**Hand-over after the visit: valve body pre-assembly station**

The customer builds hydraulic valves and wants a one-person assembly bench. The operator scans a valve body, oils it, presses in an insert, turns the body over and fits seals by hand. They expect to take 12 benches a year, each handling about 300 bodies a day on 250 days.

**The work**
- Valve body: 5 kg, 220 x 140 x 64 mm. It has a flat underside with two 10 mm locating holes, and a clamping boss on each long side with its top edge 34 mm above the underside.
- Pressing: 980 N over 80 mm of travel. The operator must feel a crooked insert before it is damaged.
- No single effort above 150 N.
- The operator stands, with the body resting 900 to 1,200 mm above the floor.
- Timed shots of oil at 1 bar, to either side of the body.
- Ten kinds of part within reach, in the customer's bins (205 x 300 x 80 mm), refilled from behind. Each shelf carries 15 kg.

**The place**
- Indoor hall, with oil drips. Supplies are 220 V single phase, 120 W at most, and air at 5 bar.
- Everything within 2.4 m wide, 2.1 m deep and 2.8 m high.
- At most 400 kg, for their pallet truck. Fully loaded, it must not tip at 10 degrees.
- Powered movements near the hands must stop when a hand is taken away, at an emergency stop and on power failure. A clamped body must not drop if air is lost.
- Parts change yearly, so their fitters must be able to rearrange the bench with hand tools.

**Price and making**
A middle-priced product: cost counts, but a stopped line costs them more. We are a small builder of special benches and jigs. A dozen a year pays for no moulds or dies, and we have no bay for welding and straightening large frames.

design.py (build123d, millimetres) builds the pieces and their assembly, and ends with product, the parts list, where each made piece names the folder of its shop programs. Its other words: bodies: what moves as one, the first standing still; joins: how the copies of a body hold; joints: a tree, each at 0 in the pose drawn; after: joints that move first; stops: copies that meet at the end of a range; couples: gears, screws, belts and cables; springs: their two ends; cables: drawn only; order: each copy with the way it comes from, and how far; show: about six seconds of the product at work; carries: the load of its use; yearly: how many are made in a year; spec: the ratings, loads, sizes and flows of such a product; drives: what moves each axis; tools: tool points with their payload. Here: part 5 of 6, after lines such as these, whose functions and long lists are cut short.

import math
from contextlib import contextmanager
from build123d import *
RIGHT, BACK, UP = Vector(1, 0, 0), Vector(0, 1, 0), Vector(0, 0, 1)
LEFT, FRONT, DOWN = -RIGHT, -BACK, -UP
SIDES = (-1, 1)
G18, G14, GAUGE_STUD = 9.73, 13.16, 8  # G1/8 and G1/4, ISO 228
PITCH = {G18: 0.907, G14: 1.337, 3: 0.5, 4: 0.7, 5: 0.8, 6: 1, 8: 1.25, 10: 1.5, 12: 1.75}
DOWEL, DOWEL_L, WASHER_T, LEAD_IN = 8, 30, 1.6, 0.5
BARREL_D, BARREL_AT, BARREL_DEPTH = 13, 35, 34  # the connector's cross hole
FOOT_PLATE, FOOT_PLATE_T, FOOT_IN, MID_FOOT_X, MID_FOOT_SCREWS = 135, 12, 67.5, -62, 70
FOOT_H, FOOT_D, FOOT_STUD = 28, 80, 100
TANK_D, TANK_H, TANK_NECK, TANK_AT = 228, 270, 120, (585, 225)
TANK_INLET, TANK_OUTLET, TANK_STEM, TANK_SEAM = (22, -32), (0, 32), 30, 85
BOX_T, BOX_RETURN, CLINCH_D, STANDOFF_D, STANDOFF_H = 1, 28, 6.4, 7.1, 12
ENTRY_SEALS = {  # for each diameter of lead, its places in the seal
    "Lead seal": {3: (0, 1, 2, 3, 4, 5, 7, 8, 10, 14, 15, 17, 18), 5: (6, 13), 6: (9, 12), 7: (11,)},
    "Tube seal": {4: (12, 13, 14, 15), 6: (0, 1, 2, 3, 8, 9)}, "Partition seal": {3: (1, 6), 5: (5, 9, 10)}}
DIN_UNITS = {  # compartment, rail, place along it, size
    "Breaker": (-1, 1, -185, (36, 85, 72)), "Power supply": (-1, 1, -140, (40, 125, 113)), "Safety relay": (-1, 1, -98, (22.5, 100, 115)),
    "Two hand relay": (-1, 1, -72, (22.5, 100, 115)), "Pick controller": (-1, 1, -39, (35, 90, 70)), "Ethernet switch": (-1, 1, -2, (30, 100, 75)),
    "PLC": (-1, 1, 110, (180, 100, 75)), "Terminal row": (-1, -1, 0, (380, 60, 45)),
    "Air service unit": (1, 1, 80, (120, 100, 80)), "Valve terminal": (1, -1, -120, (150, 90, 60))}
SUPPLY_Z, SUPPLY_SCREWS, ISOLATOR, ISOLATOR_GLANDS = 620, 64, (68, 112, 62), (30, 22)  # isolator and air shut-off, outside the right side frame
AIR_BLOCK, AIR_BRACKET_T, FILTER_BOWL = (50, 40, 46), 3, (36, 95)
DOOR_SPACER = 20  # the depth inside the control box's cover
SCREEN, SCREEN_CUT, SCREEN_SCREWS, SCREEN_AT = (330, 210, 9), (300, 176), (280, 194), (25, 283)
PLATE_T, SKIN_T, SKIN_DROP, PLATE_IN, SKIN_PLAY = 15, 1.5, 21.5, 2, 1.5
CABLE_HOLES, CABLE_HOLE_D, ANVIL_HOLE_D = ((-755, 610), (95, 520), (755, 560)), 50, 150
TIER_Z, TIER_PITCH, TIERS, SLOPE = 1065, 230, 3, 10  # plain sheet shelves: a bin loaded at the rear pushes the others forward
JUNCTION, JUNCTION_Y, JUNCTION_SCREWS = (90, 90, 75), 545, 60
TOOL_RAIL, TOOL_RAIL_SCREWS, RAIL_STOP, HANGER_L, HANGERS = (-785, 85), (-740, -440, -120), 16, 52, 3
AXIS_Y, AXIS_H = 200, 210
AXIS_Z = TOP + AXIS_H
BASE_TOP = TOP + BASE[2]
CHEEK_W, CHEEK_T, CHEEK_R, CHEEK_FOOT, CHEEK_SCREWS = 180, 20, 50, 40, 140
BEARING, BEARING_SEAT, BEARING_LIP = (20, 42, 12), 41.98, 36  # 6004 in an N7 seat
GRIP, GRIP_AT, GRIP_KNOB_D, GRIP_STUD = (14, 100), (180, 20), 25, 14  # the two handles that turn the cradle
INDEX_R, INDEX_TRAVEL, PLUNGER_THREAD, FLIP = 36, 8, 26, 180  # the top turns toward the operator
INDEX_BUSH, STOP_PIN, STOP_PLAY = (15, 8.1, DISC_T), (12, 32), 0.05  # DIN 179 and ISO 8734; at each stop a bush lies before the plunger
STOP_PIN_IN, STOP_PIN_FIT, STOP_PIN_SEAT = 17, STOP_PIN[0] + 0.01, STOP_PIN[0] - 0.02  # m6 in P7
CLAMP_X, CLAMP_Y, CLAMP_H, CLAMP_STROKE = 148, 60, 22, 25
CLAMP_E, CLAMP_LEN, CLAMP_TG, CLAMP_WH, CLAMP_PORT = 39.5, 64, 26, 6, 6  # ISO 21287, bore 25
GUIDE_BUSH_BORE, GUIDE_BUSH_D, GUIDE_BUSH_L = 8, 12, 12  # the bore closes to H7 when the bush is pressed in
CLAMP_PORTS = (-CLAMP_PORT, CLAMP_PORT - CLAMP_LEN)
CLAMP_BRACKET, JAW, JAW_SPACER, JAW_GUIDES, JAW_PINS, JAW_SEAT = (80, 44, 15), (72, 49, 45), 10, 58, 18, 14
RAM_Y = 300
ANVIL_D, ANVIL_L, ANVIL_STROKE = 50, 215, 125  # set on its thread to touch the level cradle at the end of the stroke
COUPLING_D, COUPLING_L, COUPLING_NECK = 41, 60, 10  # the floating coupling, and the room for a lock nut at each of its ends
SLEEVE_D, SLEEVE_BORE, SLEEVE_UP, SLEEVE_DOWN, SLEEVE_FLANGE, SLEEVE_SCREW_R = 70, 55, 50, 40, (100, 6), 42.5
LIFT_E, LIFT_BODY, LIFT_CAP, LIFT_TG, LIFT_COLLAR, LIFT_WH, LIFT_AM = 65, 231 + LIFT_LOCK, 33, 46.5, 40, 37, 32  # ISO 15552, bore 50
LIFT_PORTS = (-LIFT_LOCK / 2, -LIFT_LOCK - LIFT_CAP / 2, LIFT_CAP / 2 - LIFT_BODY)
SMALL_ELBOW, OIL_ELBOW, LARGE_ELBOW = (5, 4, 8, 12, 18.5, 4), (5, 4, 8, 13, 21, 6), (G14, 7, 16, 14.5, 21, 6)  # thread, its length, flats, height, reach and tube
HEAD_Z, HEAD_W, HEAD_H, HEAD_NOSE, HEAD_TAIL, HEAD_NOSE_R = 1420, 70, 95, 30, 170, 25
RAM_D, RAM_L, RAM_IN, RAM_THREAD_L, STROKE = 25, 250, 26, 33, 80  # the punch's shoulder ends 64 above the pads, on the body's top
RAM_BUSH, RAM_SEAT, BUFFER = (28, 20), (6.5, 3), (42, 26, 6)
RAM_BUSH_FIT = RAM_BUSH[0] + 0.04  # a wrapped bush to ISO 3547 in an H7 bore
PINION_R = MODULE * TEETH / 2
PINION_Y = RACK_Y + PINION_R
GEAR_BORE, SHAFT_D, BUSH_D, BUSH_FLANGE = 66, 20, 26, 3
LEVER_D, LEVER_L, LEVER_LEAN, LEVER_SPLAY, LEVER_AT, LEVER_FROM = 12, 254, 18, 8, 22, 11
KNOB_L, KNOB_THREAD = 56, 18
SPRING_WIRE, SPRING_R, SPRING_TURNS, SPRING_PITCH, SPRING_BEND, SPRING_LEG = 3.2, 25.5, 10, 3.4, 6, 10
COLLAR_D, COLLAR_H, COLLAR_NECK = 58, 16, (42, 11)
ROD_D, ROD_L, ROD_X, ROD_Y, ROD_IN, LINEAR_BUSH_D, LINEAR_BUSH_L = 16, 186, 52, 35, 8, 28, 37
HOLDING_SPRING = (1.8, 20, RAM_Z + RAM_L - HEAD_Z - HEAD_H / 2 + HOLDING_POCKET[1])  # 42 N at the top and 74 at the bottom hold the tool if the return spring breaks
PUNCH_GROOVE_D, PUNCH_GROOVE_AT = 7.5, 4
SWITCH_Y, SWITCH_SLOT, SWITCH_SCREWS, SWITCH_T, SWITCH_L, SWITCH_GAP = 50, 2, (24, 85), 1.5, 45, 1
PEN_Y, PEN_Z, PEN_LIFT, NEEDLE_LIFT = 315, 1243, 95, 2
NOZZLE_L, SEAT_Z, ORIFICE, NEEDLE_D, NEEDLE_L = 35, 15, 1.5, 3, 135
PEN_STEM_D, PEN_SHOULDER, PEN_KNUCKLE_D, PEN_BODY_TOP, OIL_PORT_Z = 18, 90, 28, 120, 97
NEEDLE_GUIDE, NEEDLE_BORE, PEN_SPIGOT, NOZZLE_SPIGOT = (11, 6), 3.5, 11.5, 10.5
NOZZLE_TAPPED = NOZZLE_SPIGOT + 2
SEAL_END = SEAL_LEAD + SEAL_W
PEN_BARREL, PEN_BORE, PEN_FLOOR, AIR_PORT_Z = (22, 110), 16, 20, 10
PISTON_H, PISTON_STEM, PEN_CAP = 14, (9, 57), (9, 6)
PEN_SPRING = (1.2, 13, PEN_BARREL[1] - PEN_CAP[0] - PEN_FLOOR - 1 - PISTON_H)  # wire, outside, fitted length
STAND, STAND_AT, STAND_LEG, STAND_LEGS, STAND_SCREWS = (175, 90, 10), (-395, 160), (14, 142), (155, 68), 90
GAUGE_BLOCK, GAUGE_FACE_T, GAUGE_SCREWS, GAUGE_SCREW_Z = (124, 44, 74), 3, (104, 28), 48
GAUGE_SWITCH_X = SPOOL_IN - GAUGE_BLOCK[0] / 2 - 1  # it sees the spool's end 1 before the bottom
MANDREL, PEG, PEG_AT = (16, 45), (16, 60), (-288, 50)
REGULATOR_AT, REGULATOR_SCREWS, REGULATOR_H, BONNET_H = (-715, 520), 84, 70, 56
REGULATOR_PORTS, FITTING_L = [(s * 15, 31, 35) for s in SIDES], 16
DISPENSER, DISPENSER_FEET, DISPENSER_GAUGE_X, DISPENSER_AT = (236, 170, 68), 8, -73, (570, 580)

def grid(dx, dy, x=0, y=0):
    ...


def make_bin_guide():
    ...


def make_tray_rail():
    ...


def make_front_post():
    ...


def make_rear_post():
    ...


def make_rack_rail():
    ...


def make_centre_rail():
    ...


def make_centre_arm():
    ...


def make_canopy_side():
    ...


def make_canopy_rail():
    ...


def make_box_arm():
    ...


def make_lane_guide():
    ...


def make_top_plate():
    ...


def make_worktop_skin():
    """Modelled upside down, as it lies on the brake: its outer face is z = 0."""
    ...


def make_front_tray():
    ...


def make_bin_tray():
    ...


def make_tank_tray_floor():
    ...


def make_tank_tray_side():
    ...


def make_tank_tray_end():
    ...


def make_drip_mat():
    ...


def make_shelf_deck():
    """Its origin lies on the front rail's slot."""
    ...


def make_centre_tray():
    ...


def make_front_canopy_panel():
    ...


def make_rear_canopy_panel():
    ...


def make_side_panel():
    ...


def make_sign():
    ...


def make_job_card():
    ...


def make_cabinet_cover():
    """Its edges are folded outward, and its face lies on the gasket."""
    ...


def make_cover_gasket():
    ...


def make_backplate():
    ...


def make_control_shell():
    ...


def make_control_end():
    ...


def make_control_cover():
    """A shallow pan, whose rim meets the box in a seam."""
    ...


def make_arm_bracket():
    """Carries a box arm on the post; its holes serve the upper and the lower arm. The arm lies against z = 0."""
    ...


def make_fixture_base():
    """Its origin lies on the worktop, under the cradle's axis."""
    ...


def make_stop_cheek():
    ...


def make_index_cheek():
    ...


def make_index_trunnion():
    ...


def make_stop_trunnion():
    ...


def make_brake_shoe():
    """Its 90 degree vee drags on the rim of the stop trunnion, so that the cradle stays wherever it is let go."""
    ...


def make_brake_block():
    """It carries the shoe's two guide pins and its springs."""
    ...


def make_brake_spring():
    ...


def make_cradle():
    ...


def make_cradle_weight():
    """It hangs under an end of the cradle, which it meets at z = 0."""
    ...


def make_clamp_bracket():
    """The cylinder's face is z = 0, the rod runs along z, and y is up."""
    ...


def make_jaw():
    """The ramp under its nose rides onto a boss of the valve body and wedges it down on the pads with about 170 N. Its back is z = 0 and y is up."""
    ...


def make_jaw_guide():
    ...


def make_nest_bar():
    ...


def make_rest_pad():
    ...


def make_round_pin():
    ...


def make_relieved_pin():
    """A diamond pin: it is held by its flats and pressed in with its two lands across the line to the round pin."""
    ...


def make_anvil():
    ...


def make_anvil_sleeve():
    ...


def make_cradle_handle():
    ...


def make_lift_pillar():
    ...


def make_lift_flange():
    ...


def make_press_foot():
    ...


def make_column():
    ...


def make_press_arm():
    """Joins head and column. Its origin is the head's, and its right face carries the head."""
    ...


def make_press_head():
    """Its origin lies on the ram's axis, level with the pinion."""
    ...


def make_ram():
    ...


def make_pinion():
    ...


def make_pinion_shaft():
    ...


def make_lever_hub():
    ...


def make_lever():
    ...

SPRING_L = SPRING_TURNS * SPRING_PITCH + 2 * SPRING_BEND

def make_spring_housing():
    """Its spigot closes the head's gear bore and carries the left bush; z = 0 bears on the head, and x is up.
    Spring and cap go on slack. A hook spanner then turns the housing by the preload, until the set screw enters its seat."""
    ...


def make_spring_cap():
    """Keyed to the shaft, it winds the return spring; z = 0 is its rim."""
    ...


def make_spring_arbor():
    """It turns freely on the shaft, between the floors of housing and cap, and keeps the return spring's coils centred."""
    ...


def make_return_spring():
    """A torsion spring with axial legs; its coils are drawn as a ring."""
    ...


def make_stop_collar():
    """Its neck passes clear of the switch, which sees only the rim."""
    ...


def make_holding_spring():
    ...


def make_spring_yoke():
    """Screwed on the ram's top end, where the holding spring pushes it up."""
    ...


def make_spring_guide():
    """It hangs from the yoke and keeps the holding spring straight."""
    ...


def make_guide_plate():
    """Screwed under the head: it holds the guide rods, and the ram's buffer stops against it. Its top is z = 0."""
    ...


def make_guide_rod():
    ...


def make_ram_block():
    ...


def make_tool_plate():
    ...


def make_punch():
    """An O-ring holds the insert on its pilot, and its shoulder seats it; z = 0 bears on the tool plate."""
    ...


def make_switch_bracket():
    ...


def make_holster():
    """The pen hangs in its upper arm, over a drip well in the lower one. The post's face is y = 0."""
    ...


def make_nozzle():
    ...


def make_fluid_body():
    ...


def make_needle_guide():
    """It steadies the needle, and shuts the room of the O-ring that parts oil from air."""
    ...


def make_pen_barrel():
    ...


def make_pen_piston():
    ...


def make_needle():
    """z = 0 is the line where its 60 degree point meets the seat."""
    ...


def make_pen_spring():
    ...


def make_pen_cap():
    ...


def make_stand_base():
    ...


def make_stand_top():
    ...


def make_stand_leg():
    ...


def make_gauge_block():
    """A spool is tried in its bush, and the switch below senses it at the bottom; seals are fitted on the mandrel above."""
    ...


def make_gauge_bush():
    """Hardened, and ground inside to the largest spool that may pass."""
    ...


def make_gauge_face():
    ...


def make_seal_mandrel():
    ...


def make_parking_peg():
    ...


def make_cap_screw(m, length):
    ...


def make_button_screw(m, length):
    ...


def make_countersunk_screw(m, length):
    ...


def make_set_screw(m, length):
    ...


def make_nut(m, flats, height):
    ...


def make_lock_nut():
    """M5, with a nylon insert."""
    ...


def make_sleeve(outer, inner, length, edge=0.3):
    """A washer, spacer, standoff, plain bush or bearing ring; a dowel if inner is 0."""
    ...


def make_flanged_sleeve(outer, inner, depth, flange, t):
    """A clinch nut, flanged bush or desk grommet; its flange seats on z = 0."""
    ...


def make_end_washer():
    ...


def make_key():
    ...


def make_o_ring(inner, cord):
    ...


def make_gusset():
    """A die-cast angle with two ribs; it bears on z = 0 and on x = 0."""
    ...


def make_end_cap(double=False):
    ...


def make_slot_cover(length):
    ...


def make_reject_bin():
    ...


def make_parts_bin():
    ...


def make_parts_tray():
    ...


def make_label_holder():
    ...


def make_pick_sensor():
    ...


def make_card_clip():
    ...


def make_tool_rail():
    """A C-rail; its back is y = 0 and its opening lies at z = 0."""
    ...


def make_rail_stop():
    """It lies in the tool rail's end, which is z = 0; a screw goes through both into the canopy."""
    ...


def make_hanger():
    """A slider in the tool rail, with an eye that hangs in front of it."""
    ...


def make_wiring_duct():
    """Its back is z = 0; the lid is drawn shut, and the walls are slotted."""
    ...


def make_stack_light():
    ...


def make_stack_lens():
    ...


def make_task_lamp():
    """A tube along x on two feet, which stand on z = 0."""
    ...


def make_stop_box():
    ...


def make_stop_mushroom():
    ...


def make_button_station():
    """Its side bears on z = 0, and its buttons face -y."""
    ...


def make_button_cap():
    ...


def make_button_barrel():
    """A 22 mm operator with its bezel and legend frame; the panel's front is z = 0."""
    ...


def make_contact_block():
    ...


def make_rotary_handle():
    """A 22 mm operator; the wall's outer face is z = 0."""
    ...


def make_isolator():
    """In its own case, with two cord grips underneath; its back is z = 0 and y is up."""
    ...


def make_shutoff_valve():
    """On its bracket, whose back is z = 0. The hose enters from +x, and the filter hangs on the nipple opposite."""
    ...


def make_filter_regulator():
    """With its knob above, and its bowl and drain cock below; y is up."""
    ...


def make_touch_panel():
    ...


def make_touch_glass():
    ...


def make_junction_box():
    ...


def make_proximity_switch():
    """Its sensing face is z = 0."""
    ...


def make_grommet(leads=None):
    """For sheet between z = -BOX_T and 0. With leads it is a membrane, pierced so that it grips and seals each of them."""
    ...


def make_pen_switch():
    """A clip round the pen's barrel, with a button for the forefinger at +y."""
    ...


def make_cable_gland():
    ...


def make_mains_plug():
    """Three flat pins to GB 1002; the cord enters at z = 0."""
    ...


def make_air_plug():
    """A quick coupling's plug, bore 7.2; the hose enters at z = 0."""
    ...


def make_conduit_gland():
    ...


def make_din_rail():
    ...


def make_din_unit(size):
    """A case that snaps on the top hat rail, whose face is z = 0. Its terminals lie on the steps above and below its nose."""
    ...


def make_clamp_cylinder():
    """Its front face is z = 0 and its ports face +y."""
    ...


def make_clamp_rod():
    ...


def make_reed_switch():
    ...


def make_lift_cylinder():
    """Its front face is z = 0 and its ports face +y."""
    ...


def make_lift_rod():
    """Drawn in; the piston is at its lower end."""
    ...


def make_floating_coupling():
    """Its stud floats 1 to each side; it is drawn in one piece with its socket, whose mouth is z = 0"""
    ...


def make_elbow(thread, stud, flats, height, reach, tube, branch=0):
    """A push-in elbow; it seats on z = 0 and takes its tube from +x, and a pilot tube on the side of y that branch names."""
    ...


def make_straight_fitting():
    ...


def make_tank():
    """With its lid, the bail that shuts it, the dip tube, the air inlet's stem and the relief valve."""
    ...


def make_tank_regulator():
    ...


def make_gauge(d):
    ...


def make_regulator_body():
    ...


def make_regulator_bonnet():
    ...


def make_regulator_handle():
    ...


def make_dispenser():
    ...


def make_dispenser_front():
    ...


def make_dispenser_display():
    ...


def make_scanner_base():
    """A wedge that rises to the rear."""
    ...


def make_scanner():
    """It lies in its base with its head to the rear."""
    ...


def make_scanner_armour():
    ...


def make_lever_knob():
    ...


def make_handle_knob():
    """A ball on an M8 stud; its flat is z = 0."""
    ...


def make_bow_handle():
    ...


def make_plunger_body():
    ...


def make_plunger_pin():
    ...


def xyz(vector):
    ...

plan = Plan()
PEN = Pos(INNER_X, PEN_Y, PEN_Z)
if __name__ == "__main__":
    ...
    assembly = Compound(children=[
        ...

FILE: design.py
        *plan.copies("Lead seal", make_grommet(ENTRY_SEALS["Lead seal"])),  # Lead seal
        *plan.copies("Tube seal", make_grommet(ENTRY_SEALS["Tube seal"])),  # Tube seal
        *plan.copies("Partition seal", make_grommet(ENTRY_SEALS["Partition seal"])),  # Partition seal
        *plan.copies("Standoff M5", make_sleeve(STANDOFF_D, 5, STANDOFF_H, 0.1)),  # Standoff M5
        *plan.copies("Conduit gland", make_conduit_gland()),  # Conduit gland
        *plan.copies("Conduit nut", make_nut(50, 60, 8)),  # Conduit nut
        *plan.copies("Isolator handle", make_rotary_handle()),  # Isolator handle
        *plan.copies("Isolator", make_isolator()),  # Isolator
        *plan.copies("Shutoff handle", make_rotary_handle()),  # Shutoff handle
        *plan.copies("Shutoff valve", make_shutoff_valve()),  # Shutoff valve
        *plan.copies("Filter regulator", make_filter_regulator()),  # Filter regulator
        *plan.copies("Supply gauge", make_gauge(40)),  # Supply gauge
        *plan.copies("Cable gland", make_cable_gland()),  # Cable gland
        *plan.copies("Gland nut", make_nut(20, 26, 6)),  # Gland nut
        *plan.copies("Backplate", make_backplate()),  # Backplate
        *plan.copies("DIN rail", make_din_rail()),  # DIN rail
        *plan.copies("Terminal row", make_din_unit(DIN_UNITS["Terminal row"][3])),  # Terminal row
        *plan.copies("Breaker", make_din_unit(DIN_UNITS["Breaker"][3])),  # Breaker
        *plan.copies("Power supply", make_din_unit(DIN_UNITS["Power supply"][3])),  # Power supply
        *plan.copies("Safety relay", make_din_unit(DIN_UNITS["Safety relay"][3])),  # Safety relay
        *plan.copies("Two hand relay", make_din_unit(DIN_UNITS["Two hand relay"][3])),  # Two hand relay
        *plan.copies("Pick controller", make_din_unit(DIN_UNITS["Pick controller"][3])),  # Pick controller
        *plan.copies("Ethernet switch", make_din_unit(DIN_UNITS["Ethernet switch"][3])),  # Ethernet switch
        *plan.copies("PLC", make_din_unit(DIN_UNITS["PLC"][3])),  # PLC
        *plan.copies("Cabinet cover", make_cabinet_cover()),  # Cabinet cover
        *plan.copies("Cover gasket", make_cover_gasket()),  # Cover gasket
        *plan.copies("Valve terminal", make_din_unit(DIN_UNITS["Valve terminal"][3])),  # Valve terminal
        *plan.copies("Air service unit", make_din_unit(DIN_UNITS["Air service unit"][3])),  # Air service unit
        *plan.copies("Bin guide", make_bin_guide()),  # Bin guide
        *plan.copies("Long end cap", make_end_cap(double=True)),  # Long end cap
        *plan.copies("Bin tray", make_bin_tray()),  # Bin tray
        *plan.copies("Tray rail", make_tray_rail()),  # Tray rail
        *plan.copies("End cap", make_end_cap()),  # End cap
        *plan.copies("Tank tray floor", make_tank_tray_floor()),  # Tank tray floor
        *plan.copies("Tank tray side", make_tank_tray_side()),  # Tank tray side
        *plan.copies("Tank tray end", make_tank_tray_end()),  # Tank tray end
        *plan.copies("Top plate", make_top_plate()),  # Top plate
        *plan.copies("Worktop skin", make_worktop_skin()),  # Worktop skin
        *plan.copies("Desk grommet", make_flanged_sleeve(CABLE_HOLE_D - 0.8, 45.6, 16, 59, 3)),  # Desk grommet
        *plan.copies("Dowel 8x30", make_sleeve(DOWEL, 0, DOWEL_L, 0.8)),  # Dowel 8x30
        *plan.copies("Front tray", make_front_tray()),  # Front tray
        *plan.copies("Fixture base", make_fixture_base()),  # Fixture base
        *plan.copies("Anvil sleeve", make_anvil_sleeve()),  # Anvil sleeve
        *plan.copies("Anvil bush", make_sleeve(SLEEVE_BORE, ANVIL_D, 40)),  # Anvil bush
        *plan.copies("Lift cylinder", make_lift_cylinder()),  # Lift cylinder
        *plan.copies("Lift rod", make_lift_rod()),  # Lift rod
        *plan.copies("Lift switch", make_reed_switch()),  # Lift switch
        *plan.copies("Large elbow", make_elbow(*LARGE_ELBOW)),  # Large elbow
        *plan.copies("Lift flange", make_lift_flange()),  # Lift flange
        *plan.copies("Lift pillar", make_lift_pillar()),  # Lift pillar
        *plan.copies("Thin nut M16", make_nut(16, 24, 8)),  # Thin nut M16
        *plan.copies("Floating coupling", make_floating_coupling()),  # Floating coupling
        *plan.copies("Anvil", make_anvil()),  # Anvil
        *plan.copies("Stop cheek", make_stop_cheek()),  # Stop cheek
        *plan.copies("Stop pin", make_sleeve(STOP_PIN_FIT, 0, STOP_PIN[1], 1)),  # Stop pin
        *plan.copies("Brake block", make_brake_block()),  # Brake block
        *plan.copies("Brake spring", make_brake_spring()),  # Brake spring
        *plan.copies("Brake shoe", make_brake_shoe()),  # Brake shoe
        *plan.copies("Outer ring", make_sleeve(BEARING[1], 27.1, BEARING[2])),  # Outer ring
        *plan.copies("Inner ring", make_sleeve(27, BEARING[0], BEARING[2])),  # Inner ring
        *plan.copies("Cradle", make_cradle()),  # Cradle
        *plan.copies("Cradle handle", make_cradle_handle()),  # Cradle handle
        *plan.copies("Cradle weight", make_cradle_weight()),  # Cradle weight
        *plan.copies("Handle knob", make_handle_knob()),  # Handle knob
        *plan.copies("Rest pad", make_rest_pad()),  # Rest pad
        *plan.copies("Round pin", make_round_pin()),  # Round pin
        *plan.copies("Relieved pin", make_relieved_pin()),  # Relieved pin
        *plan.copies("Nest bar", make_nest_bar()),  # Nest bar
        *plan.copies("Stop trunnion", make_stop_trunnion()),  # Stop trunnion
        *plan.copies("Clamp bracket", make_clamp_bracket()),  # Clamp bracket
        *plan.copies("Guide bush", make_sleeve(GUIDE_BUSH_D, GUIDE_BUSH_BORE, GUIDE_BUSH_L, 0.5)),  # Guide bush
        *plan.copies("Clamp cylinder", make_clamp_cylinder()),  # Clamp cylinder
        *plan.copies("Clamp rod", make_clamp_rod()),  # Clamp rod
        *plan.copies("Clamp switch", make_reed_switch()),  # Clamp switch
        *plan.copies("Small elbow", make_elbow(*SMALL_ELBOW)),  # Small elbow
        *plan.copies("Oil elbow", make_elbow(*OIL_ELBOW)),  # Oil elbow
        *plan.copies("Pilot tee", make_elbow(*SMALL_ELBOW, branch=1)),  # Pilot tee
        *plan.copies("Check valve", make_elbow(*SMALL_ELBOW, branch=-1)),  # Check valve
        *plan.copies("Jaw spacer", make_sleeve(10, 6.4, JAW_SPACER)),  # Jaw spacer
        *plan.copies("Jaw", make_jaw()),  # Jaw
        *plan.copies("Jaw guide", make_jaw_guide()),  # Jaw guide
        *plan.copies("Washer M6", make_sleeve(12, 6.4, WASHER_T, 0.1)),  # Washer M6
        *plan.copies("Index trunnion", make_index_trunnion()),  # Index trunnion
        *plan.copies("Index bush", make_sleeve(*INDEX_BUSH, 1)),  # Index bush
        *plan.copies("Index cheek", make_index_cheek()),  # Index cheek
        *plan.copies("Plunger body", make_plunger_body()),  # Plunger body
        *plan.copies("Index pin", make_plunger_pin()),  # Index pin
        *plan.copies("Proximity switch", make_proximity_switch()),  # Proximity switch
        *plan.copies("Thin nut M8", make_nut(8, 13, 4)),  # Thin nut M8
        *plan.copies("Press foot", make_press_foot()),  # Press foot
        *plan.copies("Column", make_column()),  # Column
        *plan.copies("Press arm", make_press_arm()),  # Press arm
        *plan.copies("Bow handle", make_bow_handle()),  # Bow handle
        *plan.copies("Press head", make_press_head()),  # Press head
        *plan.copies("Ram bush", make_sleeve(RAM_BUSH_FIT, RAM_D, RAM_BUSH[1])),  # Ram bush
        *plan.copies("Ram", make_ram()),  # Ram
        *plan.copies("Shaft bush", make_flanged_sleeve(BUSH_D, SHAFT_D, 20 - BUSH_FLANGE, 32, BUSH_FLANGE)),  # Shaft bush
        *plan.copies("Pinion shaft", make_pinion_shaft()),  # Pinion shaft
        *plan.copies("Key", make_key()),  # Key
        *plan.copies("Pinion", make_pinion()),  # Pinion
        *plan.copies("Spring housing", make_spring_housing()),  # Spring housing
        *plan.copies("Spring arbor", make_spring_arbor()),  # Spring arbor
        *plan.copies("Return spring", make_return_spring()),  # Return spring
        *plan.copies("Spring cap", make_spring_cap()),  # Spring cap
        *plan.copies("End washer", make_end_washer()),  # End washer
        *plan.copies("Lever hub", make_lever_hub()),  # Lever hub
        *plan.copies("Lever", make_lever()),  # Lever
        *plan.copies("Lever knob", make_lever_knob()),  # Lever knob
        *plan.copies("Stop collar", make_stop_collar()),  # Stop collar
        *plan.copies("Thin nut M20", make_nut(20, 30, 10)),  # Thin nut M20
        *plan.copies("Switch bracket", make_switch_bracket()),  # Switch bracket
        *plan.copies("Holding spring", make_holding_spring()),  # Holding spring
        *plan.copies("Spring yoke", make_spring_yoke()),  # Spring yoke
        *plan.copies("Spring guide", make_spring_guide()),  # Spring guide
        *plan.copies("Guide plate", make_guide_plate()),  # Guide plate
        *plan.copies("Guide rod", make_guide_rod()),  # Guide rod
        *plan.copies("Tool plate", make_tool_plate()),  # Tool plate
        *plan.copies("Linear bush", make_sleeve(LINEAR_BUSH_D, ROD_D + 0.04, LINEAR_BUSH_L)),  # Linear bush
        *plan.copies("Ram block", make_ram_block()),  # Ram block

        *plan.copies("Buffer", make_sleeve(*BUFFER)),  # Buffer
        *plan.copies("Punch", make_punch()),  # Punch
        *plan.copies("O-ring 7.5x1.5", make_o_ring(PUNCH_GROOVE_D, 1.5)),  # O-ring 7.5x1.5
        *plan.copies("Front post", make_front_post()),  # Front post
        *plan.copies("Gusset", make_gusset()),  # Gusset
        *plan.copies("Rear post", make_rear_post()),  # Rear post
        *plan.copies("Centre rail", make_centre_rail()),  # Centre rail
        *plan.copies("Centre arm", make_centre_arm()),  # Centre arm
        *plan.copies("Centre tray", make_centre_tray()),  # Centre tray
        *plan.copies("Rack rail", make_rack_rail()),  # Rack rail
        *plan.copies("Shelf deck", make_shelf_deck()),  # Shelf deck
        *plan.copies("Lane guide", make_lane_guide()),  # Lane guide
        *plan.copies("Lock nut M5", make_lock_nut()),  # Lock nut M5
        *plan.copies("Pick sensor", make_pick_sensor()),  # Pick sensor
        *plan.copies("Label holder", make_label_holder()),  # Label holder
        *plan.copies("Canopy side", make_canopy_side()),  # Canopy side
        *plan.copies("Canopy rail", make_canopy_rail()),  # Canopy rail
        *plan.copies("Front canopy panel", make_front_canopy_panel()),  # Front canopy panel
        *plan.copies("Rear canopy panel", make_rear_canopy_panel()),  # Rear canopy panel
        *plan.copies("Stack light", make_stack_light()),  # Stack light
        *plan.copies("Green lens", make_stack_lens()),  # Green lens
        *plan.copies("Amber lens", make_stack_lens()),  # Amber lens
        *plan.copies("Red lens", make_stack_lens()),  # Red lens
        *plan.copies("Sign", make_sign()),  # Sign
        *plan.copies("Tool rail", make_tool_rail()),  # Tool rail
        *plan.copies("Hanger", make_hanger()),  # Hanger
        *plan.copies("Rail stop", make_rail_stop()),  # Rail stop
        *plan.copies("Task lamp", make_task_lamp()),  # Task lamp
        *plan.copies("Wiring duct", make_wiring_duct()),  # Wiring duct
        *plan.copies("Side panel", make_side_panel()),  # Side panel
        *plan.copies("Junction box", make_junction_box()),  # Junction box
        *plan.copies("Control shell", make_control_shell()),  # Control shell
        *plan.copies("Control end", make_control_end()),  # Control end
        *plan.copies("Box arm", make_box_arm()),  # Box arm
        *plan.copies("Arm bracket", make_arm_bracket()),  # Arm bracket
        *plan.copies("Touch glass", make_touch_glass()),  # Touch glass
        *plan.copies("Touch panel", make_touch_panel()),  # Touch panel
        *plan.copies("Button barrel", make_button_barrel()),  # Button barrel
        *plan.copies("Red button", make_button_cap()),  # Red button
        *plan.copies("Black button", make_button_cap()),  # Black button
        *plan.copies("Amber button", make_button_cap()),  # Amber button
        *plan.copies("Green button", make_button_cap()),  # Green button
        *plan.copies("Contact block", make_contact_block()),  # Contact block
        *plan.copies("Control cover", make_control_cover()),  # Control cover
        *plan.copies("Door spacer", make_sleeve(10, 5.3, DOOR_SPACER)),  # Door spacer
        *plan.copies("Holster", make_holster()),  # Holster
        *plan.copies("Fluid body", make_fluid_body()),  # Fluid body
        *plan.copies("Nozzle", make_nozzle()),  # Nozzle
        *plan.copies("O-ring 8.5x1.5", make_o_ring(8.5, 1.5)),  # O-ring 8.5x1.5
        *plan.copies("Needle guide", make_needle_guide()),  # Needle guide
        *plan.copies("Pen barrel", make_pen_barrel()),  # Pen barrel
        *plan.copies("O-ring 10.5x1.5", make_o_ring(10.5, 1.5)),  # O-ring 10.5x1.5
        *plan.copies("O-ring 3x1.5", make_o_ring(3, 1.5)),  # O-ring 3x1.5
        *plan.copies("Pen piston", make_pen_piston()),  # Pen piston
        *plan.copies("Needle", make_needle()),  # Needle
        *plan.copies("O-ring 12x2", make_o_ring(12, 2)),  # O-ring 12x2
        *plan.copies("Pen spring", make_pen_spring()),  # Pen spring
        *plan.copies("Pen cap", make_pen_cap()),  # Pen cap
        *plan.copies("Pen switch", make_pen_switch()),  # Pen switch
        *plan.copies("Thin nut M6", make_nut(6, 10, 3.2)),  # Thin nut M6
        *plan.copies("Stand base", make_stand_base()),  # Stand base
        *plan.copies("Stand leg", make_stand_leg()),  # Stand leg
        *plan.copies("Stand top", make_stand_top()),  # Stand top
        *plan.copies("Gauge block", make_gauge_block()),  # Gauge block
        *plan.copies("Gauge bush", make_gauge_bush()),  # Gauge bush
        *plan.copies("Gauge face", make_gauge_face()),  # Gauge face
        *plan.copies("Seal mandrel", make_seal_mandrel()),  # Seal mandrel
        *plan.copies("Parking peg", make_parking_peg()),  # Parking peg
        *plan.copies("Stop box", make_stop_box()),  # Stop box
        *plan.copies("Stop mushroom", make_stop_mushroom()),  # Stop mushroom
        *plan.copies("Button station", make_button_station()),  # Button station
        *plan.copies("Start button", make_button_cap()),  # Start button
        *plan.copies("Reset button", make_button_cap()),  # Reset button
        *plan.copies("Card clip", make_card_clip()),  # Card clip
        *plan.copies("Job card", make_job_card()),  # Job card
        *plan.copies("Regulator body", make_regulator_body()),  # Regulator body
        *plan.copies("Regulator bonnet", make_regulator_bonnet()),  # Regulator bonnet
        *plan.copies("Regulator handle", make_regulator_handle()),  # Regulator handle
        *plan.copies("Regulator gauge", make_gauge(52)),  # Regulator gauge
        *plan.copies("Straight fitting", make_straight_fitting()),  # Straight fitting
        *plan.copies("Dispenser", make_dispenser()),  # Dispenser
        *plan.copies("Dispenser front", make_dispenser_front()),  # Dispenser front
        *plan.copies("Dispenser gauge", make_gauge(48)),  # Dispenser gauge
        *plan.copies("Dispenser display", make_dispenser_display()),  # Dispenser display
        *plan.copies("Scanner base", make_scanner_base()),  # Scanner base
        *plan.copies("Scanner", make_scanner()),  # Scanner
        *plan.copies("Scanner armour", make_scanner_armour()),  # Scanner armour
        *plan.copies("Mains plug", make_mains_plug()),  # Mains plug
        *plan.copies("Air plug", make_air_plug()),  # Air plug
        *plan.copies("Reject bin", make_reject_bin()),  # Reject bin
        *plan.copies("Drip mat", make_drip_mat()),  # Drip mat
        *plan.copies("Tank", make_tank()),  # Tank
        *plan.copies("Tank regulator", make_tank_regulator()),  # Tank regulator
        *plan.copies("Tank gauge", make_gauge(40)),  # Tank gauge
        *plan.copies("Parts tray", make_parts_tray()),  # Parts tray
        *plan.copies("Parts bin", make_parts_bin()),  # Parts bin
        *plan.copies("Button screw M4x8", make_button_screw(4, 8)),  # Button screw M4x8
        *plan.copies("Button screw M5x6", make_button_screw(5, 6)),  # Button screw M5x6
        *plan.copies("Button screw M5x8", make_button_screw(5, 8)),  # Button screw M5x8
        *plan.copies("Button screw M5x10", make_button_screw(5, 10)),  # Button screw M5x10
        *plan.copies("Button screw M5x12", make_button_screw(5, 12)),  # Button screw M5x12
        *plan.copies("Button screw M5x16", make_button_screw(5, 16)),  # Button screw M5x16
        *plan.copies("Button screw M5x20", make_button_screw(5, 20)),  # Button screw M5x20
        *plan.copies("Button screw M5x25", make_button_screw(5, 25)),  # Button screw M5x25
        *plan.copies("Button screw M5x30", make_button_screw(5, 30)),  # Button screw M5x30
        *plan.copies("Button screw M8x12", make_button_screw(8, 12)),  # Button screw M8x12
        *plan.copies("Button screw M8x16", make_button_screw(8, 16)),  # Button screw M8x16
        *plan.copies("Button screw M8x20", make_button_screw(8, 20)),  # Button screw M8x20
        *plan.copies("Cap screw M5x10", make_cap_screw(5, 10)),  # Cap screw M5x10
        *plan.copies("Cap screw M5x16", make_cap_screw(5, 16)),  # Cap screw M5x16
        *plan.copies("Cap screw M5x20", make_cap_screw(5, 20)),  # Cap screw M5x20
        *plan.copies("Cap screw M6x16", make_cap_screw(6, 16)),  # Cap screw M6x16
        *plan.copies("Cap screw M6x20", make_cap_screw(6, 20)),  # Cap screw M6x20
        *plan.copies("Cap screw M6x30", make_cap_screw(6, 30)),  # Cap screw M6x30
        *plan.copies("Cap screw M6x35", make_cap_screw(6, 35)),  # Cap screw M6x35
        *plan.copies("Cap screw M6x45", make_cap_screw(6, 45)),  # Cap screw M6x45
        *plan.copies("Cap screw M8x20", make_cap_screw(8, 20)),  # Cap screw M8x20
        *plan.copies("Cap screw M8x25", make_cap_screw(8, 25)),  # Cap screw M8x25
        *plan.copies("Cap screw M8x30", make_cap_screw(8, 30)),  # Cap screw M8x30
        *plan.copies("Cap screw M8x40", make_cap_screw(8, 40)),  # Cap screw M8x40
        *plan.copies("Cap screw M10x35", make_cap_screw(10, 35)),  # Cap screw M10x35
        *plan.copies("Cap screw M10x80", make_cap_screw(10, 80)),  # Cap screw M10x80
        *plan.copies("Countersunk screw M6x20", make_countersunk_screw(6, 20)),  # Countersunk screw M6x20
        *plan.copies("Countersunk screw M8x20", make_countersunk_screw(8, 20)),  # Countersunk screw M8x20
        *plan.copies("Countersunk screw M8x25", make_countersunk_screw(8, 25)),  # Countersunk screw M8x25
        *plan.copies("Set screw M6x10", make_set_screw(6, 10)),  # Set screw M6x10
        *plan.copies("Set screw M6x12", make_set_screw(6, 12)),  # Set screw M6x12
        *plan.copies("Set screw M6x16", make_set_screw(6, 16)),  # Set screw M6x16
        *plan.copies("Set screw M6x30", make_set_screw(6, 30)),  # Set screw M6x30
        *plan.copies("Set screw M8x12", make_set_screw(8, 12)),  # Set screw M8x12
        *plan.copies("Slot cover 27", make_slot_cover(27)),  # Slot cover 27
        *plan.copies("Slot cover 86", make_slot_cover(86)),  # Slot cover 86
        *plan.copies("Slot cover 120", make_slot_cover(120)),  # Slot cover 120
        *plan.copies("Slot cover 145", make_slot_cover(145)),  # Slot cover 145
        *plan.copies("Slot cover 189", make_slot_cover(189)),  # Slot cover 189
        *plan.copies("Slot cover 201", make_slot_cover(201)),  # Slot cover 201
        *plan.copies("Slot cover 250", make_slot_cover(250)),  # Slot cover 250
        *plan.copies("Slot cover 300", make_slot_cover(300)),  # Slot cover 300
        *plan.copies("Slot cover 424", make_slot_cover(424)),  # Slot cover 424
        *plan.copies("Slot cover 510", make_slot_cover(510)),  # Slot cover 510
        *plan.copies("Slot cover 560", make_slot_cover(560)),  # Slot cover 560
        *plan.copies("Slot cover 650", make_slot_cover(650)),  # Slot cover 650
        *plan.copies("Slot cover 690", make_slot_cover(690)),  # Slot cover 690
        *plan.copies("Slot cover 740", make_slot_cover(740)),  # Slot cover 740
        *plan.copies("Slot cover 764", make_slot_cover(764)),  # Slot cover 764
        *plan.copies("Slot cover 768", make_slot_cover(768)),  # Slot cover 768
        *plan.copies("Slot cover 1204", make_slot_cover(1204)),  # Slot cover 1204
        *plan.copies("Slot cover 1282", make_slot_cover(1282)),  # Slot cover 1282
        *plan.copies("Slot cover 1290", make_slot_cover(1290)),  # Slot cover 1290
        *plan.copies("Slot cover 1434", make_slot_cover(1434)),  # Slot cover 1434
        *plan.copies("Slot cover 1496", make_slot_cover(1496)),  # Slot cover 1496
        *plan.copies("Slot cover 1520", make_slot_cover(1520)),  # Slot cover 1520
        *plan.copies("Slot cover 1610", make_slot_cover(1610)),  # Slot cover 1610
    ])


# ---------------------------------------------------------------- product

def made(material, finish, *names):
    return {name: {"folder": name.lower().replace(" ", "_"), "material": material, "finish": finish} for name in names}


def bought(unit, **parts):
    """The parts of one unit, each as material, finish, grams and its threads."""
    return {name.replace("_", " "): {"bought": unit, "material": material, "finish": finish, "grams": grams, **({"threads": threads} if threads else {})}
            for name, (material, finish, grams, *threads) in parts.items()}


def thread(male, d, start, end, pitch=None):
    ends = [xyz(p if isinstance(p, (tuple, Vector)) else (0, 0, p)) for p in (start, end)]
    return {"male": male, "d": d, "pitch": pitch or PITCH[d], "from": ends[0], "to": ends[1]}


def gauge_port(x, y, z):
    return thread(FEMALE, G18, (x, y, z), (x, y + GAUGE_STUD, z))


def air_nipple(male, x):
    return thread(male, G14, (x, 0, AIR_BLOCK[2] / 2), (x - GAUGE_STUD, 0, AIR_BLOCK[2] / 2))


MALE, FEMALE = True, False
GAUGE_THREAD, M5_STUD = thread(MALE, G18, 0, -GAUGE_STUD), thread(MALE, 5, 0, -SMALL_ELBOW[1])
NORMS = {"Cap": "ISO4762", "Button": "ISO7380", "Countersunk": "ISO10642", "Set": "ISO4026"}
STANDARD = {"Nut M12": "ISO4032 M12", "Thin nut M6": "ISO4035 M6", "Thin nut M8": "ISO4035 M8x1", "Thin nut M16": "ISO4035 M16x1.5", "Thin nut M20": "ISO4035 M20x1.5",
            "Lock nut M5": "ISO7040 M5", "Washer M6": "ISO7089 M6", "Dowel 8x30": "ISO2338 8x30", "Clinch nut M5": "CLINCH M5", "Standoff M5": "STANDOFF M5x12",
            "Inner ring": "BEARING 6004", "Outer ring": "BEARING 6004",
            **{kind: f"ORING {kind.split()[1]}" for kind in plan.places if kind.startswith("O-ring")},
            **{kind: f"{NORMS[kind.split()[0]]} {kind.split()[2]}" for kind in plan.places if " screw M" in kind}}
BLACK, GREY, WHITE, PLATED = "black plastic", "light grey plastic", "white plastic", "zinc steel"
RED, GREEN, YELLOW, BLUE = "#c8141e plastic", "#12855a plastic", "#e0b81c plastic", "#1428b4 plastic"

pieces = {
    **made("aluminium 6063-T6", "aluminium", "Corner leg", "Front floor rail", "Rear floor rail", "Top rail", "Side rail", "Centre leg", "Floor beam", "Bearer", "Side post",
           "Cross member", "Bin guide", "Tray rail", "Front post", "Rear post", "Rack rail", "Centre rail", "Centre arm", "Canopy side", "Canopy rail", "Box arm", "Lane guide"),
    **made("mild steel S235", "blackened steel", "Corner foot plate", "Middle foot plate", "Cradle weight"),
    **made("structural steel S355", PLATED, "Arm bracket"),
    **made("stainless steel 304", "stainless steel", "Worktop skin", "Front tray", "Bin tray", "Centre tray", "Switch bracket"),
    **made("aluminium 5052-H32", "aluminium", "Shelf deck", "Backplate"),
    **made("steel DC01", "#a9a9b1 paint", "Cabinet shell", "Left cabinet wall", "Right cabinet wall", "Cabinet partition", "Cabinet cover",
           "Control shell", "Control end", "Control cover"),
    **made("acrylic", "#7d4630 plastic", "Front canopy panel", "Rear canopy panel", "Side panel"),
    **made("acrylic", "clear", "Tank tray floor", "Tank tray side", "Tank tray end"),
    **made("acrylic", "#2a2ca0 plastic", "Sign"),
    **made("PET", WHITE, "Job card"),
    **made("rubber NBR", "#14284e rubber", "Drip mat"),
    **made("aluminium 6061-T6", "aluminium", "Top plate", "Fixture base", "Stop cheek", "Index cheek", "Cradle", "Clamp bracket", "Anvil sleeve", "Lift pillar", "Lift flange",
           "Press foot", "Column", "Press arm", "Press head", "Guide plate", "Ram block", "Tool plate", "Holster", "Stand base", "Stand top", "Stand leg", "Gauge block",
           "Gauge face", "Pen barrel", "Pen cap", "Brake block", "Spring yoke"),
    **made("aluminium 6061-T6", "#1c1c20 paint", "Spring housing"),
    **made("aluminium 6061-T6", "#c8141e paint", "Spring cap"),
    **made("steel C45", "nickel", "Stop trunnion", "Index trunnion"),
    **made("steel C45", "blackened steel", "Lever hub", "Stop collar", "Seal mandrel"),
    **made("steel C45", "chrome", "Anvil"),
    **made("alloy steel 42CrMo4", "chrome", "Lever"),
    **made("alloy steel 42CrMo4", "steel", "Ram", "Pinion", "Pinion shaft"),
    **made("hardened shaft steel", "steel", "Guide rod"),
    **made("tool steel O1", "steel", "Rest pad", "Round pin", "Relieved pin", "Punch", "Gauge bush"),
    **made("spring steel", "steel", "Return spring", "Pen spring", "Brake spring", "Holding spring"),
    **made("stainless steel 303", "stainless steel", "Nozzle", "Fluid body", "Needle", "Parking peg", "Jaw guide", "Cradle handle"),
    **made("brass C360", "brass", "Pen piston"),
    **made("acetal (POM)", "#d8cc9c plastic", "Jaw"),
    **made("acetal (POM)", BLACK, "Nest bar"),
    **made("PTFE", WHITE, "Needle guide"),
    **made("phenolic laminate", "#5a2c1c plastic", "Brake shoe"),
    **made("foam", "black rubber", "Cover gasket"),
    **made("acetal (POM)", WHITE, "Spring arbor", "Spring guide"),
    **{kind: {"bought": norm} for kind, norm in STANDARD.items()},
    **{kind: {"bought": f"slot cover strip for slot 10, cut to {kind.split()[2]}", "material": "PP", "finish": BLACK} for kind in plan.places if kind.startswith("Slot cover")},
    **{f"Hammer nut M{m}": bought(f"hammer nut for profile 45, slot 10, M{m}, steel", nut=("mild steel", PLATED, 8, thread(FEMALE, m, 2.5, -6)))["nut"] for m in (5, 8)},
    **bought("profile connector anchor bolt M8, slot 10", Anchor_bolt=("steel", PLATED, 32, thread(MALE, 8, 21, BARREL_AT + 9))),
    **bought("profile connector barrel nut M8, 13 mm", Barrel_nut=("steel", PLATED, 23, thread(FEMALE, 8, BARREL_AT - 6.5, BARREL_AT + 6.5))),
    **bought("die-cast gusset 45 x 45, slot 10", Gusset=("aluminium", "grey paint", 65)),
    **bought("end cap 45 x 45", End_cap=("PA6", BLACK, 9)),
    **bought("end cap 45 x 90", Long_end_cap=("PA6", BLACK, 18)),
    **bought("machine foot with M12 stem and 80 mm domed pad, 500 kg", Foot_stud=("steel", PLATED, 110, thread(MALE, 12, 0, FOOT_STUD)), Foot_pad=("PA6", BLACK, 45)),
    **bought("stacking bin 420 x 340 x 150", Reject_bin=("PP", RED, 950)),
    **bought("stacking bin 300 x 205 x 80", Parts_bin=("PP", BLUE, 330)),
    **bought("compartment tray 280 x 200 x 40", Parts_tray=("PET", "clear", 200)),
    **bought("self-adhesive label holder 106 x 40", Label_holder=("PVC", "#a9c0dc plastic", 8)),
    **bought("pick-to-light sensor 24 V 30 mA, snaps into slot 10", Pick_sensor=("ABS", "grey plastic", 25)),
    **bought("self-adhesive card clip", Card_clip=("ABS", "dark grey plastic", 4)),
    **bought("tool C-rail 52 x 16, cut to 875", Tool_rail=("aluminium", "aluminium", 730)),
    **bought("sliding tool hanger for the C-rail", Hanger=("acetal", "#c4c4c4 plastic", 30)),
    **bought("end stop for the C-rail", Rail_stop=("PA6", BLACK, 4)),
    **bought("slotted wiring duct 25 x 85 with lid", Wiring_duct=("PVC", WHITE, 130)),
    **bought("stack light 74 mm, three tiers, 24 V 6 W", Stack_light=("PC", BLACK, 420), Green_lens=("PC", GREEN, 70), Amber_lens=("PC", YELLOW, 70), Red_lens=("PC", RED, 70)),
    **bought("LED tube lamp 640, 24 V 12 W", Task_lamp=("PC", WHITE, 320)),
    **bought("emergency stop station 76 x 76, 40 mm head, 2 NC", Stop_box=("ABS", "#e0a81c plastic", 170), Stop_mushroom=("PA6", RED, 28)),
    **bought("two-button station, 24 V, start 1 NO + 1 NC, reset 1 NO", Button_station=("ABS", GREY, 130), Start_button=("PC", GREEN, 4), Reset_button=("PC", RED, 4)),
    **bought("22 mm push button with legend frame, 24 V", Button_barrel=("PA6", BLACK, 14, thread(MALE, 22, -1, -16, 1.5)),
             Red_button=("PC", RED, 3), Black_button=("PC", BLACK, 3), Amber_button=("PC", "#e8702c plastic", 3), Green_button=("PC", GREEN, 3)),
    **bought("contact block 1 NO + 1 NC with ring nut M22", Contact_block=("PA6", "grey plastic", 24, thread(FEMALE, 22, 0, -17, 1.5))),
    **bought("touch panel 12 inch, 24 V 17 W, Ethernet", Touch_glass=("glass", "#202228 plastic", 110),
             Touch_panel=("ABS", "#3c3e46 plastic", 1700, *[thread(FEMALE, 4, (x, y, 0), (x, y, SCREEN[2] - 1.5)) for x, y in grid(*SCREEN_SCREWS)])),
    **bought("junction box 90 x 90 x 75 with terminals", Junction_box=("ABS", GREY, 190, *[thread(FEMALE, 5, (0, s * JUNCTION_SCREWS / 2, 0), (0, s * JUNCTION_SCREWS / 2, 10)) for s in SIDES])),
    **bought("inductive proximity switch M8 x 1, 24 V PNP, 2 mm", Proximity_switch=("brass", "nickel", 14, thread(MALE, 8, 0.5, SWITCH_L - 6, 1))),
    **bought("rubber grommet for a 50 mm hole", Grommet=("rubber", "black rubber", 7)),
    **{kind: bought(f"membrane grommet for a 50 mm hole, IP65, pierced for {sum(map(len, leads.values()))} leads", seal=("rubber", "black rubber", 14))["seal"] for kind, leads in ENTRY_SEALS.items()},
    **bought("desk cable grommet 50, flange 59", Desk_grommet=("ABS", BLACK, 8)),
    **bought("cable gland M20 x 1.5 with cord grip", Cable_gland=("PA6", "grey plastic", 12, thread(MALE, 20, 0, -10, 1.5))),
    **bought("gland lock nut M20 x 1.5", Gland_nut=("PA6", "grey plastic", 3, thread(FEMALE, 20, 0, 6, 1.5))),
    **bought("mains plug, three pins with earth, 250 V 10 A", Mains_plug=("PVC", BLACK, 45)),
    **bought("quick coupling plug 7.2 for 8 mm air hose, 10 bar", Air_plug=("brass", "nickel", 25)),
    **bought("conduit gland M50 x 1.5 for 36 mm corrugated conduit", Conduit_gland=("PA6", BLACK, 35, thread(MALE, 50, 0, -12, 1.5))),
    **bought("gland lock nut M50 x 1.5", Conduit_nut=("PA6", BLACK, 10, thread(FEMALE, 50, 0, 8, 1.5))),
    **bought("toothed contact washer M5, 16 mm", Lock_washer_M5=("spring steel", PLATED, 1.3)),
    **bought("ring lug M5 for a 2.5 mm2 earth wire", Earth_lug=("copper", "tin", 1)),
    **bought("top hat rail 35 x 7.5, EN 60715", DIN_rail=("steel", PLATED, 160)),
    **bought("enclosed isolator switch IP65, 2 pole, 230 V 16 A, with lockable handle and two cord grips",
             Isolator=("PC", GREY, 260, thread(FEMALE, 22, ISOLATOR[2], ISOLATOR[2] - 17, 1.5)), Isolator_handle=("PA6", RED, 40, thread(MALE, 22, -1, -16, 1.5))),
    **bought("air preparation set G1/4, 10 bar: lockable 3/2 shut-off valve with exhaust, filter-regulator with gauge and drain, 8 mm push-in",
             Shutoff_handle=("PA6", BLACK, 40, thread(MALE, 22, -1, -16, 1.5)), Supply_gauge=("steel", WHITE, 50, GAUGE_THREAD),
             Shutoff_valve=("aluminium", "aluminium", 210, thread(FEMALE, 22, AIR_BLOCK[2], AIR_BLOCK[2] - 17, 1.5), air_nipple(MALE, -AIR_BLOCK[0] / 2)),
             Filter_regulator=("aluminium", "aluminium", 290, thread(FEMALE, G18, AIR_BLOCK[2], AIR_BLOCK[2] - GAUGE_STUD), air_nipple(FEMALE, AIR_BLOCK[0] / 2))),
    **bought("circuit breaker (fuse), 2 pole, 230 V C6", Breaker=("PA6", GREY, 220)),
    **bought("rail power supply 230 V to 24 V 5 A", Power_supply=("aluminium", "aluminium", 600)),
    **bought("safety relay, two channels, 24 V", Safety_relay=("PA6", YELLOW, 190)),
    **bought("two-hand control relay, ISO 13851 type IIIC, 24 V 2 W", Two_hand_relay=("PA6", YELLOW, 190)),
    **bought("pick-to-light controller, two buses, Ethernet, 24 V 2 W", Pick_controller=("ABS", GREY, 140)),
    **bought("rail Ethernet switch, five ports, 24 V 2 W", Ethernet_switch=("ABS", "dark grey plastic", 160)),
    **bought("PLC 24 V, 32 inputs, 24 outputs, Ethernet, RS-232", PLC=("ABS", "dark grey plastic", 650)),
    **bought("row of 60 rail terminals 2.5 mm2 with earth terminals", Terminal_row=("PA6", "grey plastic", 520)),
    **bought("air service unit G1/4: 24 V soft-start and dump valve, pressure switch, distributor", Air_service_unit=("aluminium", "aluminium", 900)),
    **bought("valve terminal 24 V in two pressure zones: three closed-centre 5/3 and two 3/2 valves, 1 W a coil, with manual overrides and exhaust throttles",
             Valve_terminal=("aluminium", "aluminium", 950)),
    **bought("compact air cylinder 25 x 25, inside thread M6, with two reed switches", Clamp_switch=("PA6", BLACK, 3),
             Clamp_rod=("stainless steel", "stainless steel", 33, thread(FEMALE, 6, CLAMP_WH, CLAMP_WH - 12)),
             Clamp_cylinder=("aluminium", "aluminium", 183, *[thread(FEMALE, 5, (x, y, 0), (x, y, -10)) for x, y in grid(CLAMP_TG, CLAMP_TG)],
                             *[thread(FEMALE, 5, (0, CLAMP_E / 2, z), (0, CLAMP_E / 2 - 4.5, z)) for z in CLAMP_PORTS])),
    **bought("ISO air cylinder 50 x 125, 1178 N at 6 bar, with a spring-applied rod lock of 2000 N and two reed switches", Lift_switch=("PA6", BLACK, 3),
             Lift_rod=("steel C45", "chrome", 850, thread(MALE, 16, LIFT_WH, LIFT_WH + LIFT_AM, 1.5)),
             Lift_cylinder=("aluminium", "aluminium", 2050, *[thread(FEMALE, 8, (x, y, 0), (x, y, -16)) for x, y in grid(LIFT_TG, LIFT_TG)],
                            *[thread(FEMALE, G14, (0, LIFT_E / 2, z), (0, LIFT_E / 2 - 10, z)) for z in LIFT_PORTS])),
    **bought("floating coupling M16 x 1.5 for a 50 mm cylinder, 1 mm and 5 degrees, 11 kN",
             Floating_coupling=("steel", PLATED, 400, thread(FEMALE, 16, 0, 26, 1.5), thread(MALE, 16, COUPLING_L, COUPLING_L + LIFT_AM, 1.5))),
    **bought("push-in elbow M5, 4 mm tube, swivelling, 10 bar", Small_elbow=("brass", "nickel", 5, M5_STUD)),
    **bought("push-in elbow M5, 6 mm tube, swivelling, 10 bar", Oil_elbow=("brass", "nickel", 8, M5_STUD)),
    **bought("push-in branch elbow M5, two 4 mm tubes, swivelling, 10 bar", Pilot_tee=("brass", "nickel", 8, M5_STUD)),
    **bought("piloted check valve M5, 4 mm push-in, swivelling, with release button, 10 bar", Check_valve=("brass", "nickel", 20, M5_STUD)),
    **bought("push-in elbow G1/4, 6 mm tube, with flow control and residual pressure release button, 10 bar", Large_elbow=("brass", "nickel", 21, thread(MALE, G14, 0, -LARGE_ELBOW[1]))),
    **bought("straight push-in fitting G1/4, 6 mm tube, 10 bar", Straight_fitting=("brass", "nickel", 12, thread(MALE, G14, 0, -7))),
    **bought("pressure tank 10 l, 4 bar, with dip tube, regulator, gauge and relief valve", Tank_gauge=("steel", WHITE, 50, GAUGE_THREAD),
             Tank=("stainless steel", "stainless steel", 4200, thread(MALE, G18, *[(*TANK_INLET, TANK_H + TANK_STEM + z) for z in (0, GAUGE_STUD)])),
             Tank_regulator=("aluminium", "dark grey paint", 220, thread(FEMALE, G18, 0, GAUGE_STUD + 1), gauge_port(0, -20, 21))),
    **bought("pressure gauge 52 mm, G1/8 at the back, 0 to 10 bar", Regulator_gauge=("steel", WHITE, 70, GAUGE_THREAD)),
    **bought("precision air regulator G1/4, 0 to 8 bar",
             Regulator_body=("aluminium", "aluminium", 450, thread(FEMALE, 48, REGULATOR_H, REGULATOR_H - 11, 1.5), gauge_port(0, -31, REGULATOR_H / 2),
                             *[thread(FEMALE, G14, (x, y, z), (x, y - 10, z)) for x, y, z in REGULATOR_PORTS]),
             Regulator_bonnet=("aluminium", "black paint", 350, thread(MALE, 48, 0, -10, 1.5), thread(FEMALE, 10, BONNET_H, BONNET_H - 16)),
             Regulator_handle=("PA6", "#8c1c1c plastic", 30, thread(MALE, 10, 0, -15))),
    **bought("timed dispensing controller, 24 V 10 W, 7 bar", Dispenser_front=("ABS", "#c4d6e6 plastic", 50), Dispenser_display=("PC", BLACK, 2),
             Dispenser=("steel", "#4f83c0 paint", 1700, gauge_port(DISPENSER_GAUGE_X, -DISPENSER[1] / 2, DISPENSER_FEET + DISPENSER[2] / 2)),
             Dispenser_gauge=("steel", WHITE, 50, GAUGE_THREAD)),
    **bought("cordless code scanner with charging base, RS-232, 24 V 5 W", Scanner_base=("ABS", "#33363c plastic", 380), Scanner=("ABS", YELLOW, 330), Scanner_armour=("TPE", "#2c2c2c plastic", 50)),
    **bought("index plunger M16x1.5, pin 8, travel 8, no rest position", Plunger_body=("steel", PLATED, 35, thread(MALE, 16, -1, -PLUNGER_THREAD, 1.5)), Index_pin=("steel", BLACK, 35)),
    **bought("oval knob 36, M12", Lever_knob=("bakelite", BLACK, 55, thread(FEMALE, 12, 0, KNOB_THREAD + 2))),
    **bought("ball knob 25 with stud M8 x 14", Handle_knob=("bakelite", RED, 18, thread(MALE, 8, 0, -GRIP_STUD))),
    **bought("clip-on finger switch for a 22 mm dispensing valve, 24 V, 1 NO", Pen_switch=("acetal", BLACK, 6)),
    **bought("hardened dowel pin ISO8734 12 x 32", Stop_pin=("bearing steel", "steel", 28)),
    **bought("countersunk shaft end washer 40 x 5 for M6", End_washer=("steel", "blackened steel", 46)),
    **bought("spacer sleeve 5.3 x 10 x 20, aluminium", Door_spacer=("aluminium", "aluminium", 3)),
    **bought("bow handle 120", Bow_handle=("PA6", BLACK, 55)),
    **bought("parallel key DIN6885 A 6 x 6 x 20, steel C45", Key=("steel C45", "steel", 5)),
    **bought("spacer sleeve 6.4 x 10 x 10, steel", Jaw_spacer=("steel", PLATED, 4)),
    **bought("rubber washer 42 x 26 x 6, NBR 70", Buffer=("rubber", "black rubber", 6)),
    # Bushes and dowels are drawn at their nominal sizes; they are sold 0.01 to 0.05 over, which makes their press fits
    **bought("hardened drill bush DIN179 A 8.1 x 15 x 12", Index_bush=("tool steel", "steel", 12)),
    **bought("sintered bronze bush 8 x 12 x 12", Guide_bush=("sintered bronze", "bronze", 5)),
    **bought("flanged sintered bush 20 x 26 x 20, flange 32 x 3", Shaft_bush=("sintered bronze", "bronze", 34)),
    **bought("wrapped composite bush 25 x 28 x 20", Ram_bush=("steel, bronze and PTFE", "steel", 19)),
    **bought("wrapped composite bush 50 x 55 x 40", Anvil_bush=("steel, bronze and PTFE", "steel", 124)),
    **bought("linear ball bush 16 x 28 x 37, standard, 774 N", Linear_bush=("bearing steel", "steel", 69)),
}

PLANNED_THREADS = {
    "Lever": [thread(MALE, 12, LEVER_L - KNOB_THREAD - 2, LEVER_L)],
    "Ram": [thread(MALE, 20, RAM_L - RAM_THREAD_L + 3, RAM_L, 1.5)],
    "Stop collar": [thread(FEMALE, 20, 0, COLLAR_H, 1.5)],
    "Nozzle": [thread(MALE, 10, NOZZLE_L + SEAL_END, NOZZLE_L + NOZZLE_SPIGOT, 1)],
    "Fluid body": [thread(FEMALE, 10, NOZZLE_L + SEAL_END, NOZZLE_L + NOZZLE_TAPPED, 1), thread(FEMALE, 12, PEN_BODY_TOP - PEN_SPIGOT, PEN_BODY_TOP - SEAL_END, 1)],
    "Pen barrel": [thread(MALE, 12, -PEN_SPIGOT, -SEAL_END, 1), thread(FEMALE, 18, PEN_BARREL[1] - PEN_CAP[0] - 2, PEN_BARREL[1], 1)],
    "Pen cap": [thread(MALE, 18, -PEN_CAP[0], -2, 1)],
    "Seal mandrel": [thread(MALE, 8, -13, -2.5)],
    "Parking peg": [thread(MALE, 8, -13, -2.5)],
    "Gauge block": [thread(FEMALE, 8, GAUGE_BLOCK[2] - 16, GAUGE_BLOCK[2])],
    "Corner foot plate": [thread(FEMALE, 12, (FOOT_IN, FOOT_IN, 0), (FOOT_IN, FOOT_IN, -FOOT_PLATE_T))],
    "Middle foot plate": [thread(FEMALE, 12, (0, FOOT_IN, 0), (0, FOOT_IN, -FOOT_PLATE_T))],
    "Anvil": [thread(FEMALE, 16, 0, 30, 1.5)],
    "Index cheek": [thread(FEMALE, 16, (0, -INDEX_R, 0), (0, -INDEX_R, CHEEK_T), 1.5), thread(FEMALE, 8, (INDEX_R, 0, 0), (INDEX_R, 0, CHEEK_T), 1)],
    "Stand top": [thread(FEMALE, 8, (GAUGE_SWITCH_X, 0, 0), (GAUGE_SWITCH_X, 0, STAND[2]), 1)],
    "Top plate": [thread(FEMALE, 8, (*PEG_AT, 0), (*PEG_AT, -PLATE_T))],
}
for kind, threads in PLANNED_THREADS.items():
    pieces[kind]["threads"] = threads


def joint(name, kind, on, place, axis, travel, **more):
    return {"name": name, "type": kind, "on": on, "moves": name, "at": xyz(place), "axis": xyz(axis), "range": travel, **more}


def stop(name, value, *between):
    return {"joint": name, "at": value, "between": list(between)}


def drive(name, by, rated, peak, speed, brake=False):
    return {"joint": name, "by": by, "rated": rated, "peak": peak, "speed": speed, "brake": brake}


RACK_RATIO = math.pi * PINION_R / 180
SWING = round(STROKE / RACK_RATIO, 2)
HANGER_TRAVEL = TOOL_RAIL[1] - TOOL_RAIL[0] - 2 * RAIL_STOP - HANGERS * HANGER_L
HANGER_ROW = ["Rail stop-1", *[f"Hanger-{k + 1}" for k in range(HANGERS)], "Rail stop-2"]

product = {
    "name": "Valve body pre-assembly station",
    "yearly": 12,
    "pieces": pieces,
    "bodies": plan.bodies,
    "joins": plan.joins,  # set screws, the lever's knob and the screws of cradle and ram go in with thread locker, which is no join here
    "joints": [
        joint("lever", "hinge", "frame", (0, RAM_Y + PINION_Y, HEAD_Z), RIGHT, [0, SWING]),
        joint("ram", "slide", "frame", (0, RAM_Y, HEAD_Z), DOWN, [0, STROKE]),
        joint("anvil", "slide", "frame", (0, RAM_Y, BASE_TOP), DOWN, [0, ANVIL_STROKE]),
        joint("cradle", "hinge", "frame", (0, AXIS_Y, AXIS_Z), RIGHT, [0, FLIP], after={"anvil": ANVIL_STROKE, "index pin": INDEX_TRAVEL}, holds_by=["Index pin-1", "Index trunnion-1"]),
        joint("index pin", "slide", "frame", plan.place_of("Index pin-1").position, RIGHT, [0, INDEX_TRAVEL]),
        joint("left jaw", "slide", "cradle", plan.place_of("Clamp rod-1").position, RIGHT, [0, CLAMP_STROKE]),
        joint("right jaw", "slide", "cradle", plan.place_of("Clamp rod-2").position, LEFT, [0, CLAMP_STROKE]),
        joint("pen", "slide", "frame", PEN.position, UP, [0, PEN_LIFT], loose=True),
        joint("needle", "slide", "pen", PEN.position, UP, [0, NEEDLE_LIFT]),
        *[joint(f"hanger {k + 1}", "slide", "frame", plan.point_on(f"Hanger-{k + 1}", HANGER_L / 2, -10, 0), LEFT, [0, HANGER_TRAVEL],
                **({"after": {f"hanger {n + 1}": HANGER_TRAVEL for n in range(k)}} if k else {})) for k in range(HANGERS)],
    ],
    "couples": [{"follows": "ram", "drive": "lever", "ratio": RACK_RATIO, "between": ["Ram-1", "Pinion-1"]}],
    "stops": [
        stop("ram", 0, "Buffer-1", "Guide plate-1"), stop("ram", STROKE, "Stop collar-1", "Press head-1"),
        *[stop("cradle", angle, "Stop trunnion-1", "Stop pin-1") for angle in (0, FLIP)],
        stop("anvil", 0, "Lift rod-1", "Lift cylinder-1"), stop("anvil", ANVIL_STROKE, "Lift rod-1", "Lift cylinder-1"),
        stop("needle", 0, "Needle-1", "Nozzle-1"), stop("needle", NEEDLE_LIFT, "Pen piston-1", "Set screw M6x30-1"),
        *[stop(f"hanger {k}", value, HANGER_ROW[k], HANGER_ROW[k + way]) for k in range(1, HANGERS + 1) for value, way in ((0, 1), (HANGER_TRAVEL, -1))],
    ],
    "springs": [
        {"copy": "Return spring-1", "from": ["frame", xyz(plan.point_on("Return spring-1", SPRING_R, SPRING_BEND, -SPRING_LEG))],
         "to": ["lever", xyz(plan.point_on("Return spring-1", SPRING_R, -SPRING_BEND, SPRING_L + SPRING_LEG))]},
        {"copy": "Pen spring-1", "from": ["pen", xyz(plan.point_on("Pen spring-1", 0, 0, PEN_SPRING[2]))], "to": ["needle", xyz(plan.point_on("Pen spring-1", 0, 0, 0))]},
        {"copy": "Holding spring-1", "from": ["frame", xyz(plan.point_on("Holding spring-1", 0, 0, 0))], "to": ["ram", xyz(plan.point_on("Holding spring-1", 0, 0, HOLDING_SPRING[2]))]},
    ],

    "drives": [  # rated at 5 bar, peak at 6
        drive("left jaw", ["Clamp cylinder-1", "Clamp rod-1"], 245, 295, 100), drive("right jaw", ["Clamp cylinder-2", "Clamp rod-2"], 245, 295, 100),
        drive("anvil", ["Lift cylinder-1", "Lift rod-1"], 980, 1178, 150, brake=True), drive("needle", ["Pen barrel-1", "Pen piston-1"], 70, 90, 100),
    ],
    "tools": [{"on": "Cradle-1", "at": [0, AXIS_Y, AXIS_Z + 60], "payload_kg": 5}],
    "carries": [{"on": [f"Shelf deck-{k + 1}"], "newtons": 150} for k in range(2 * TIERS)],
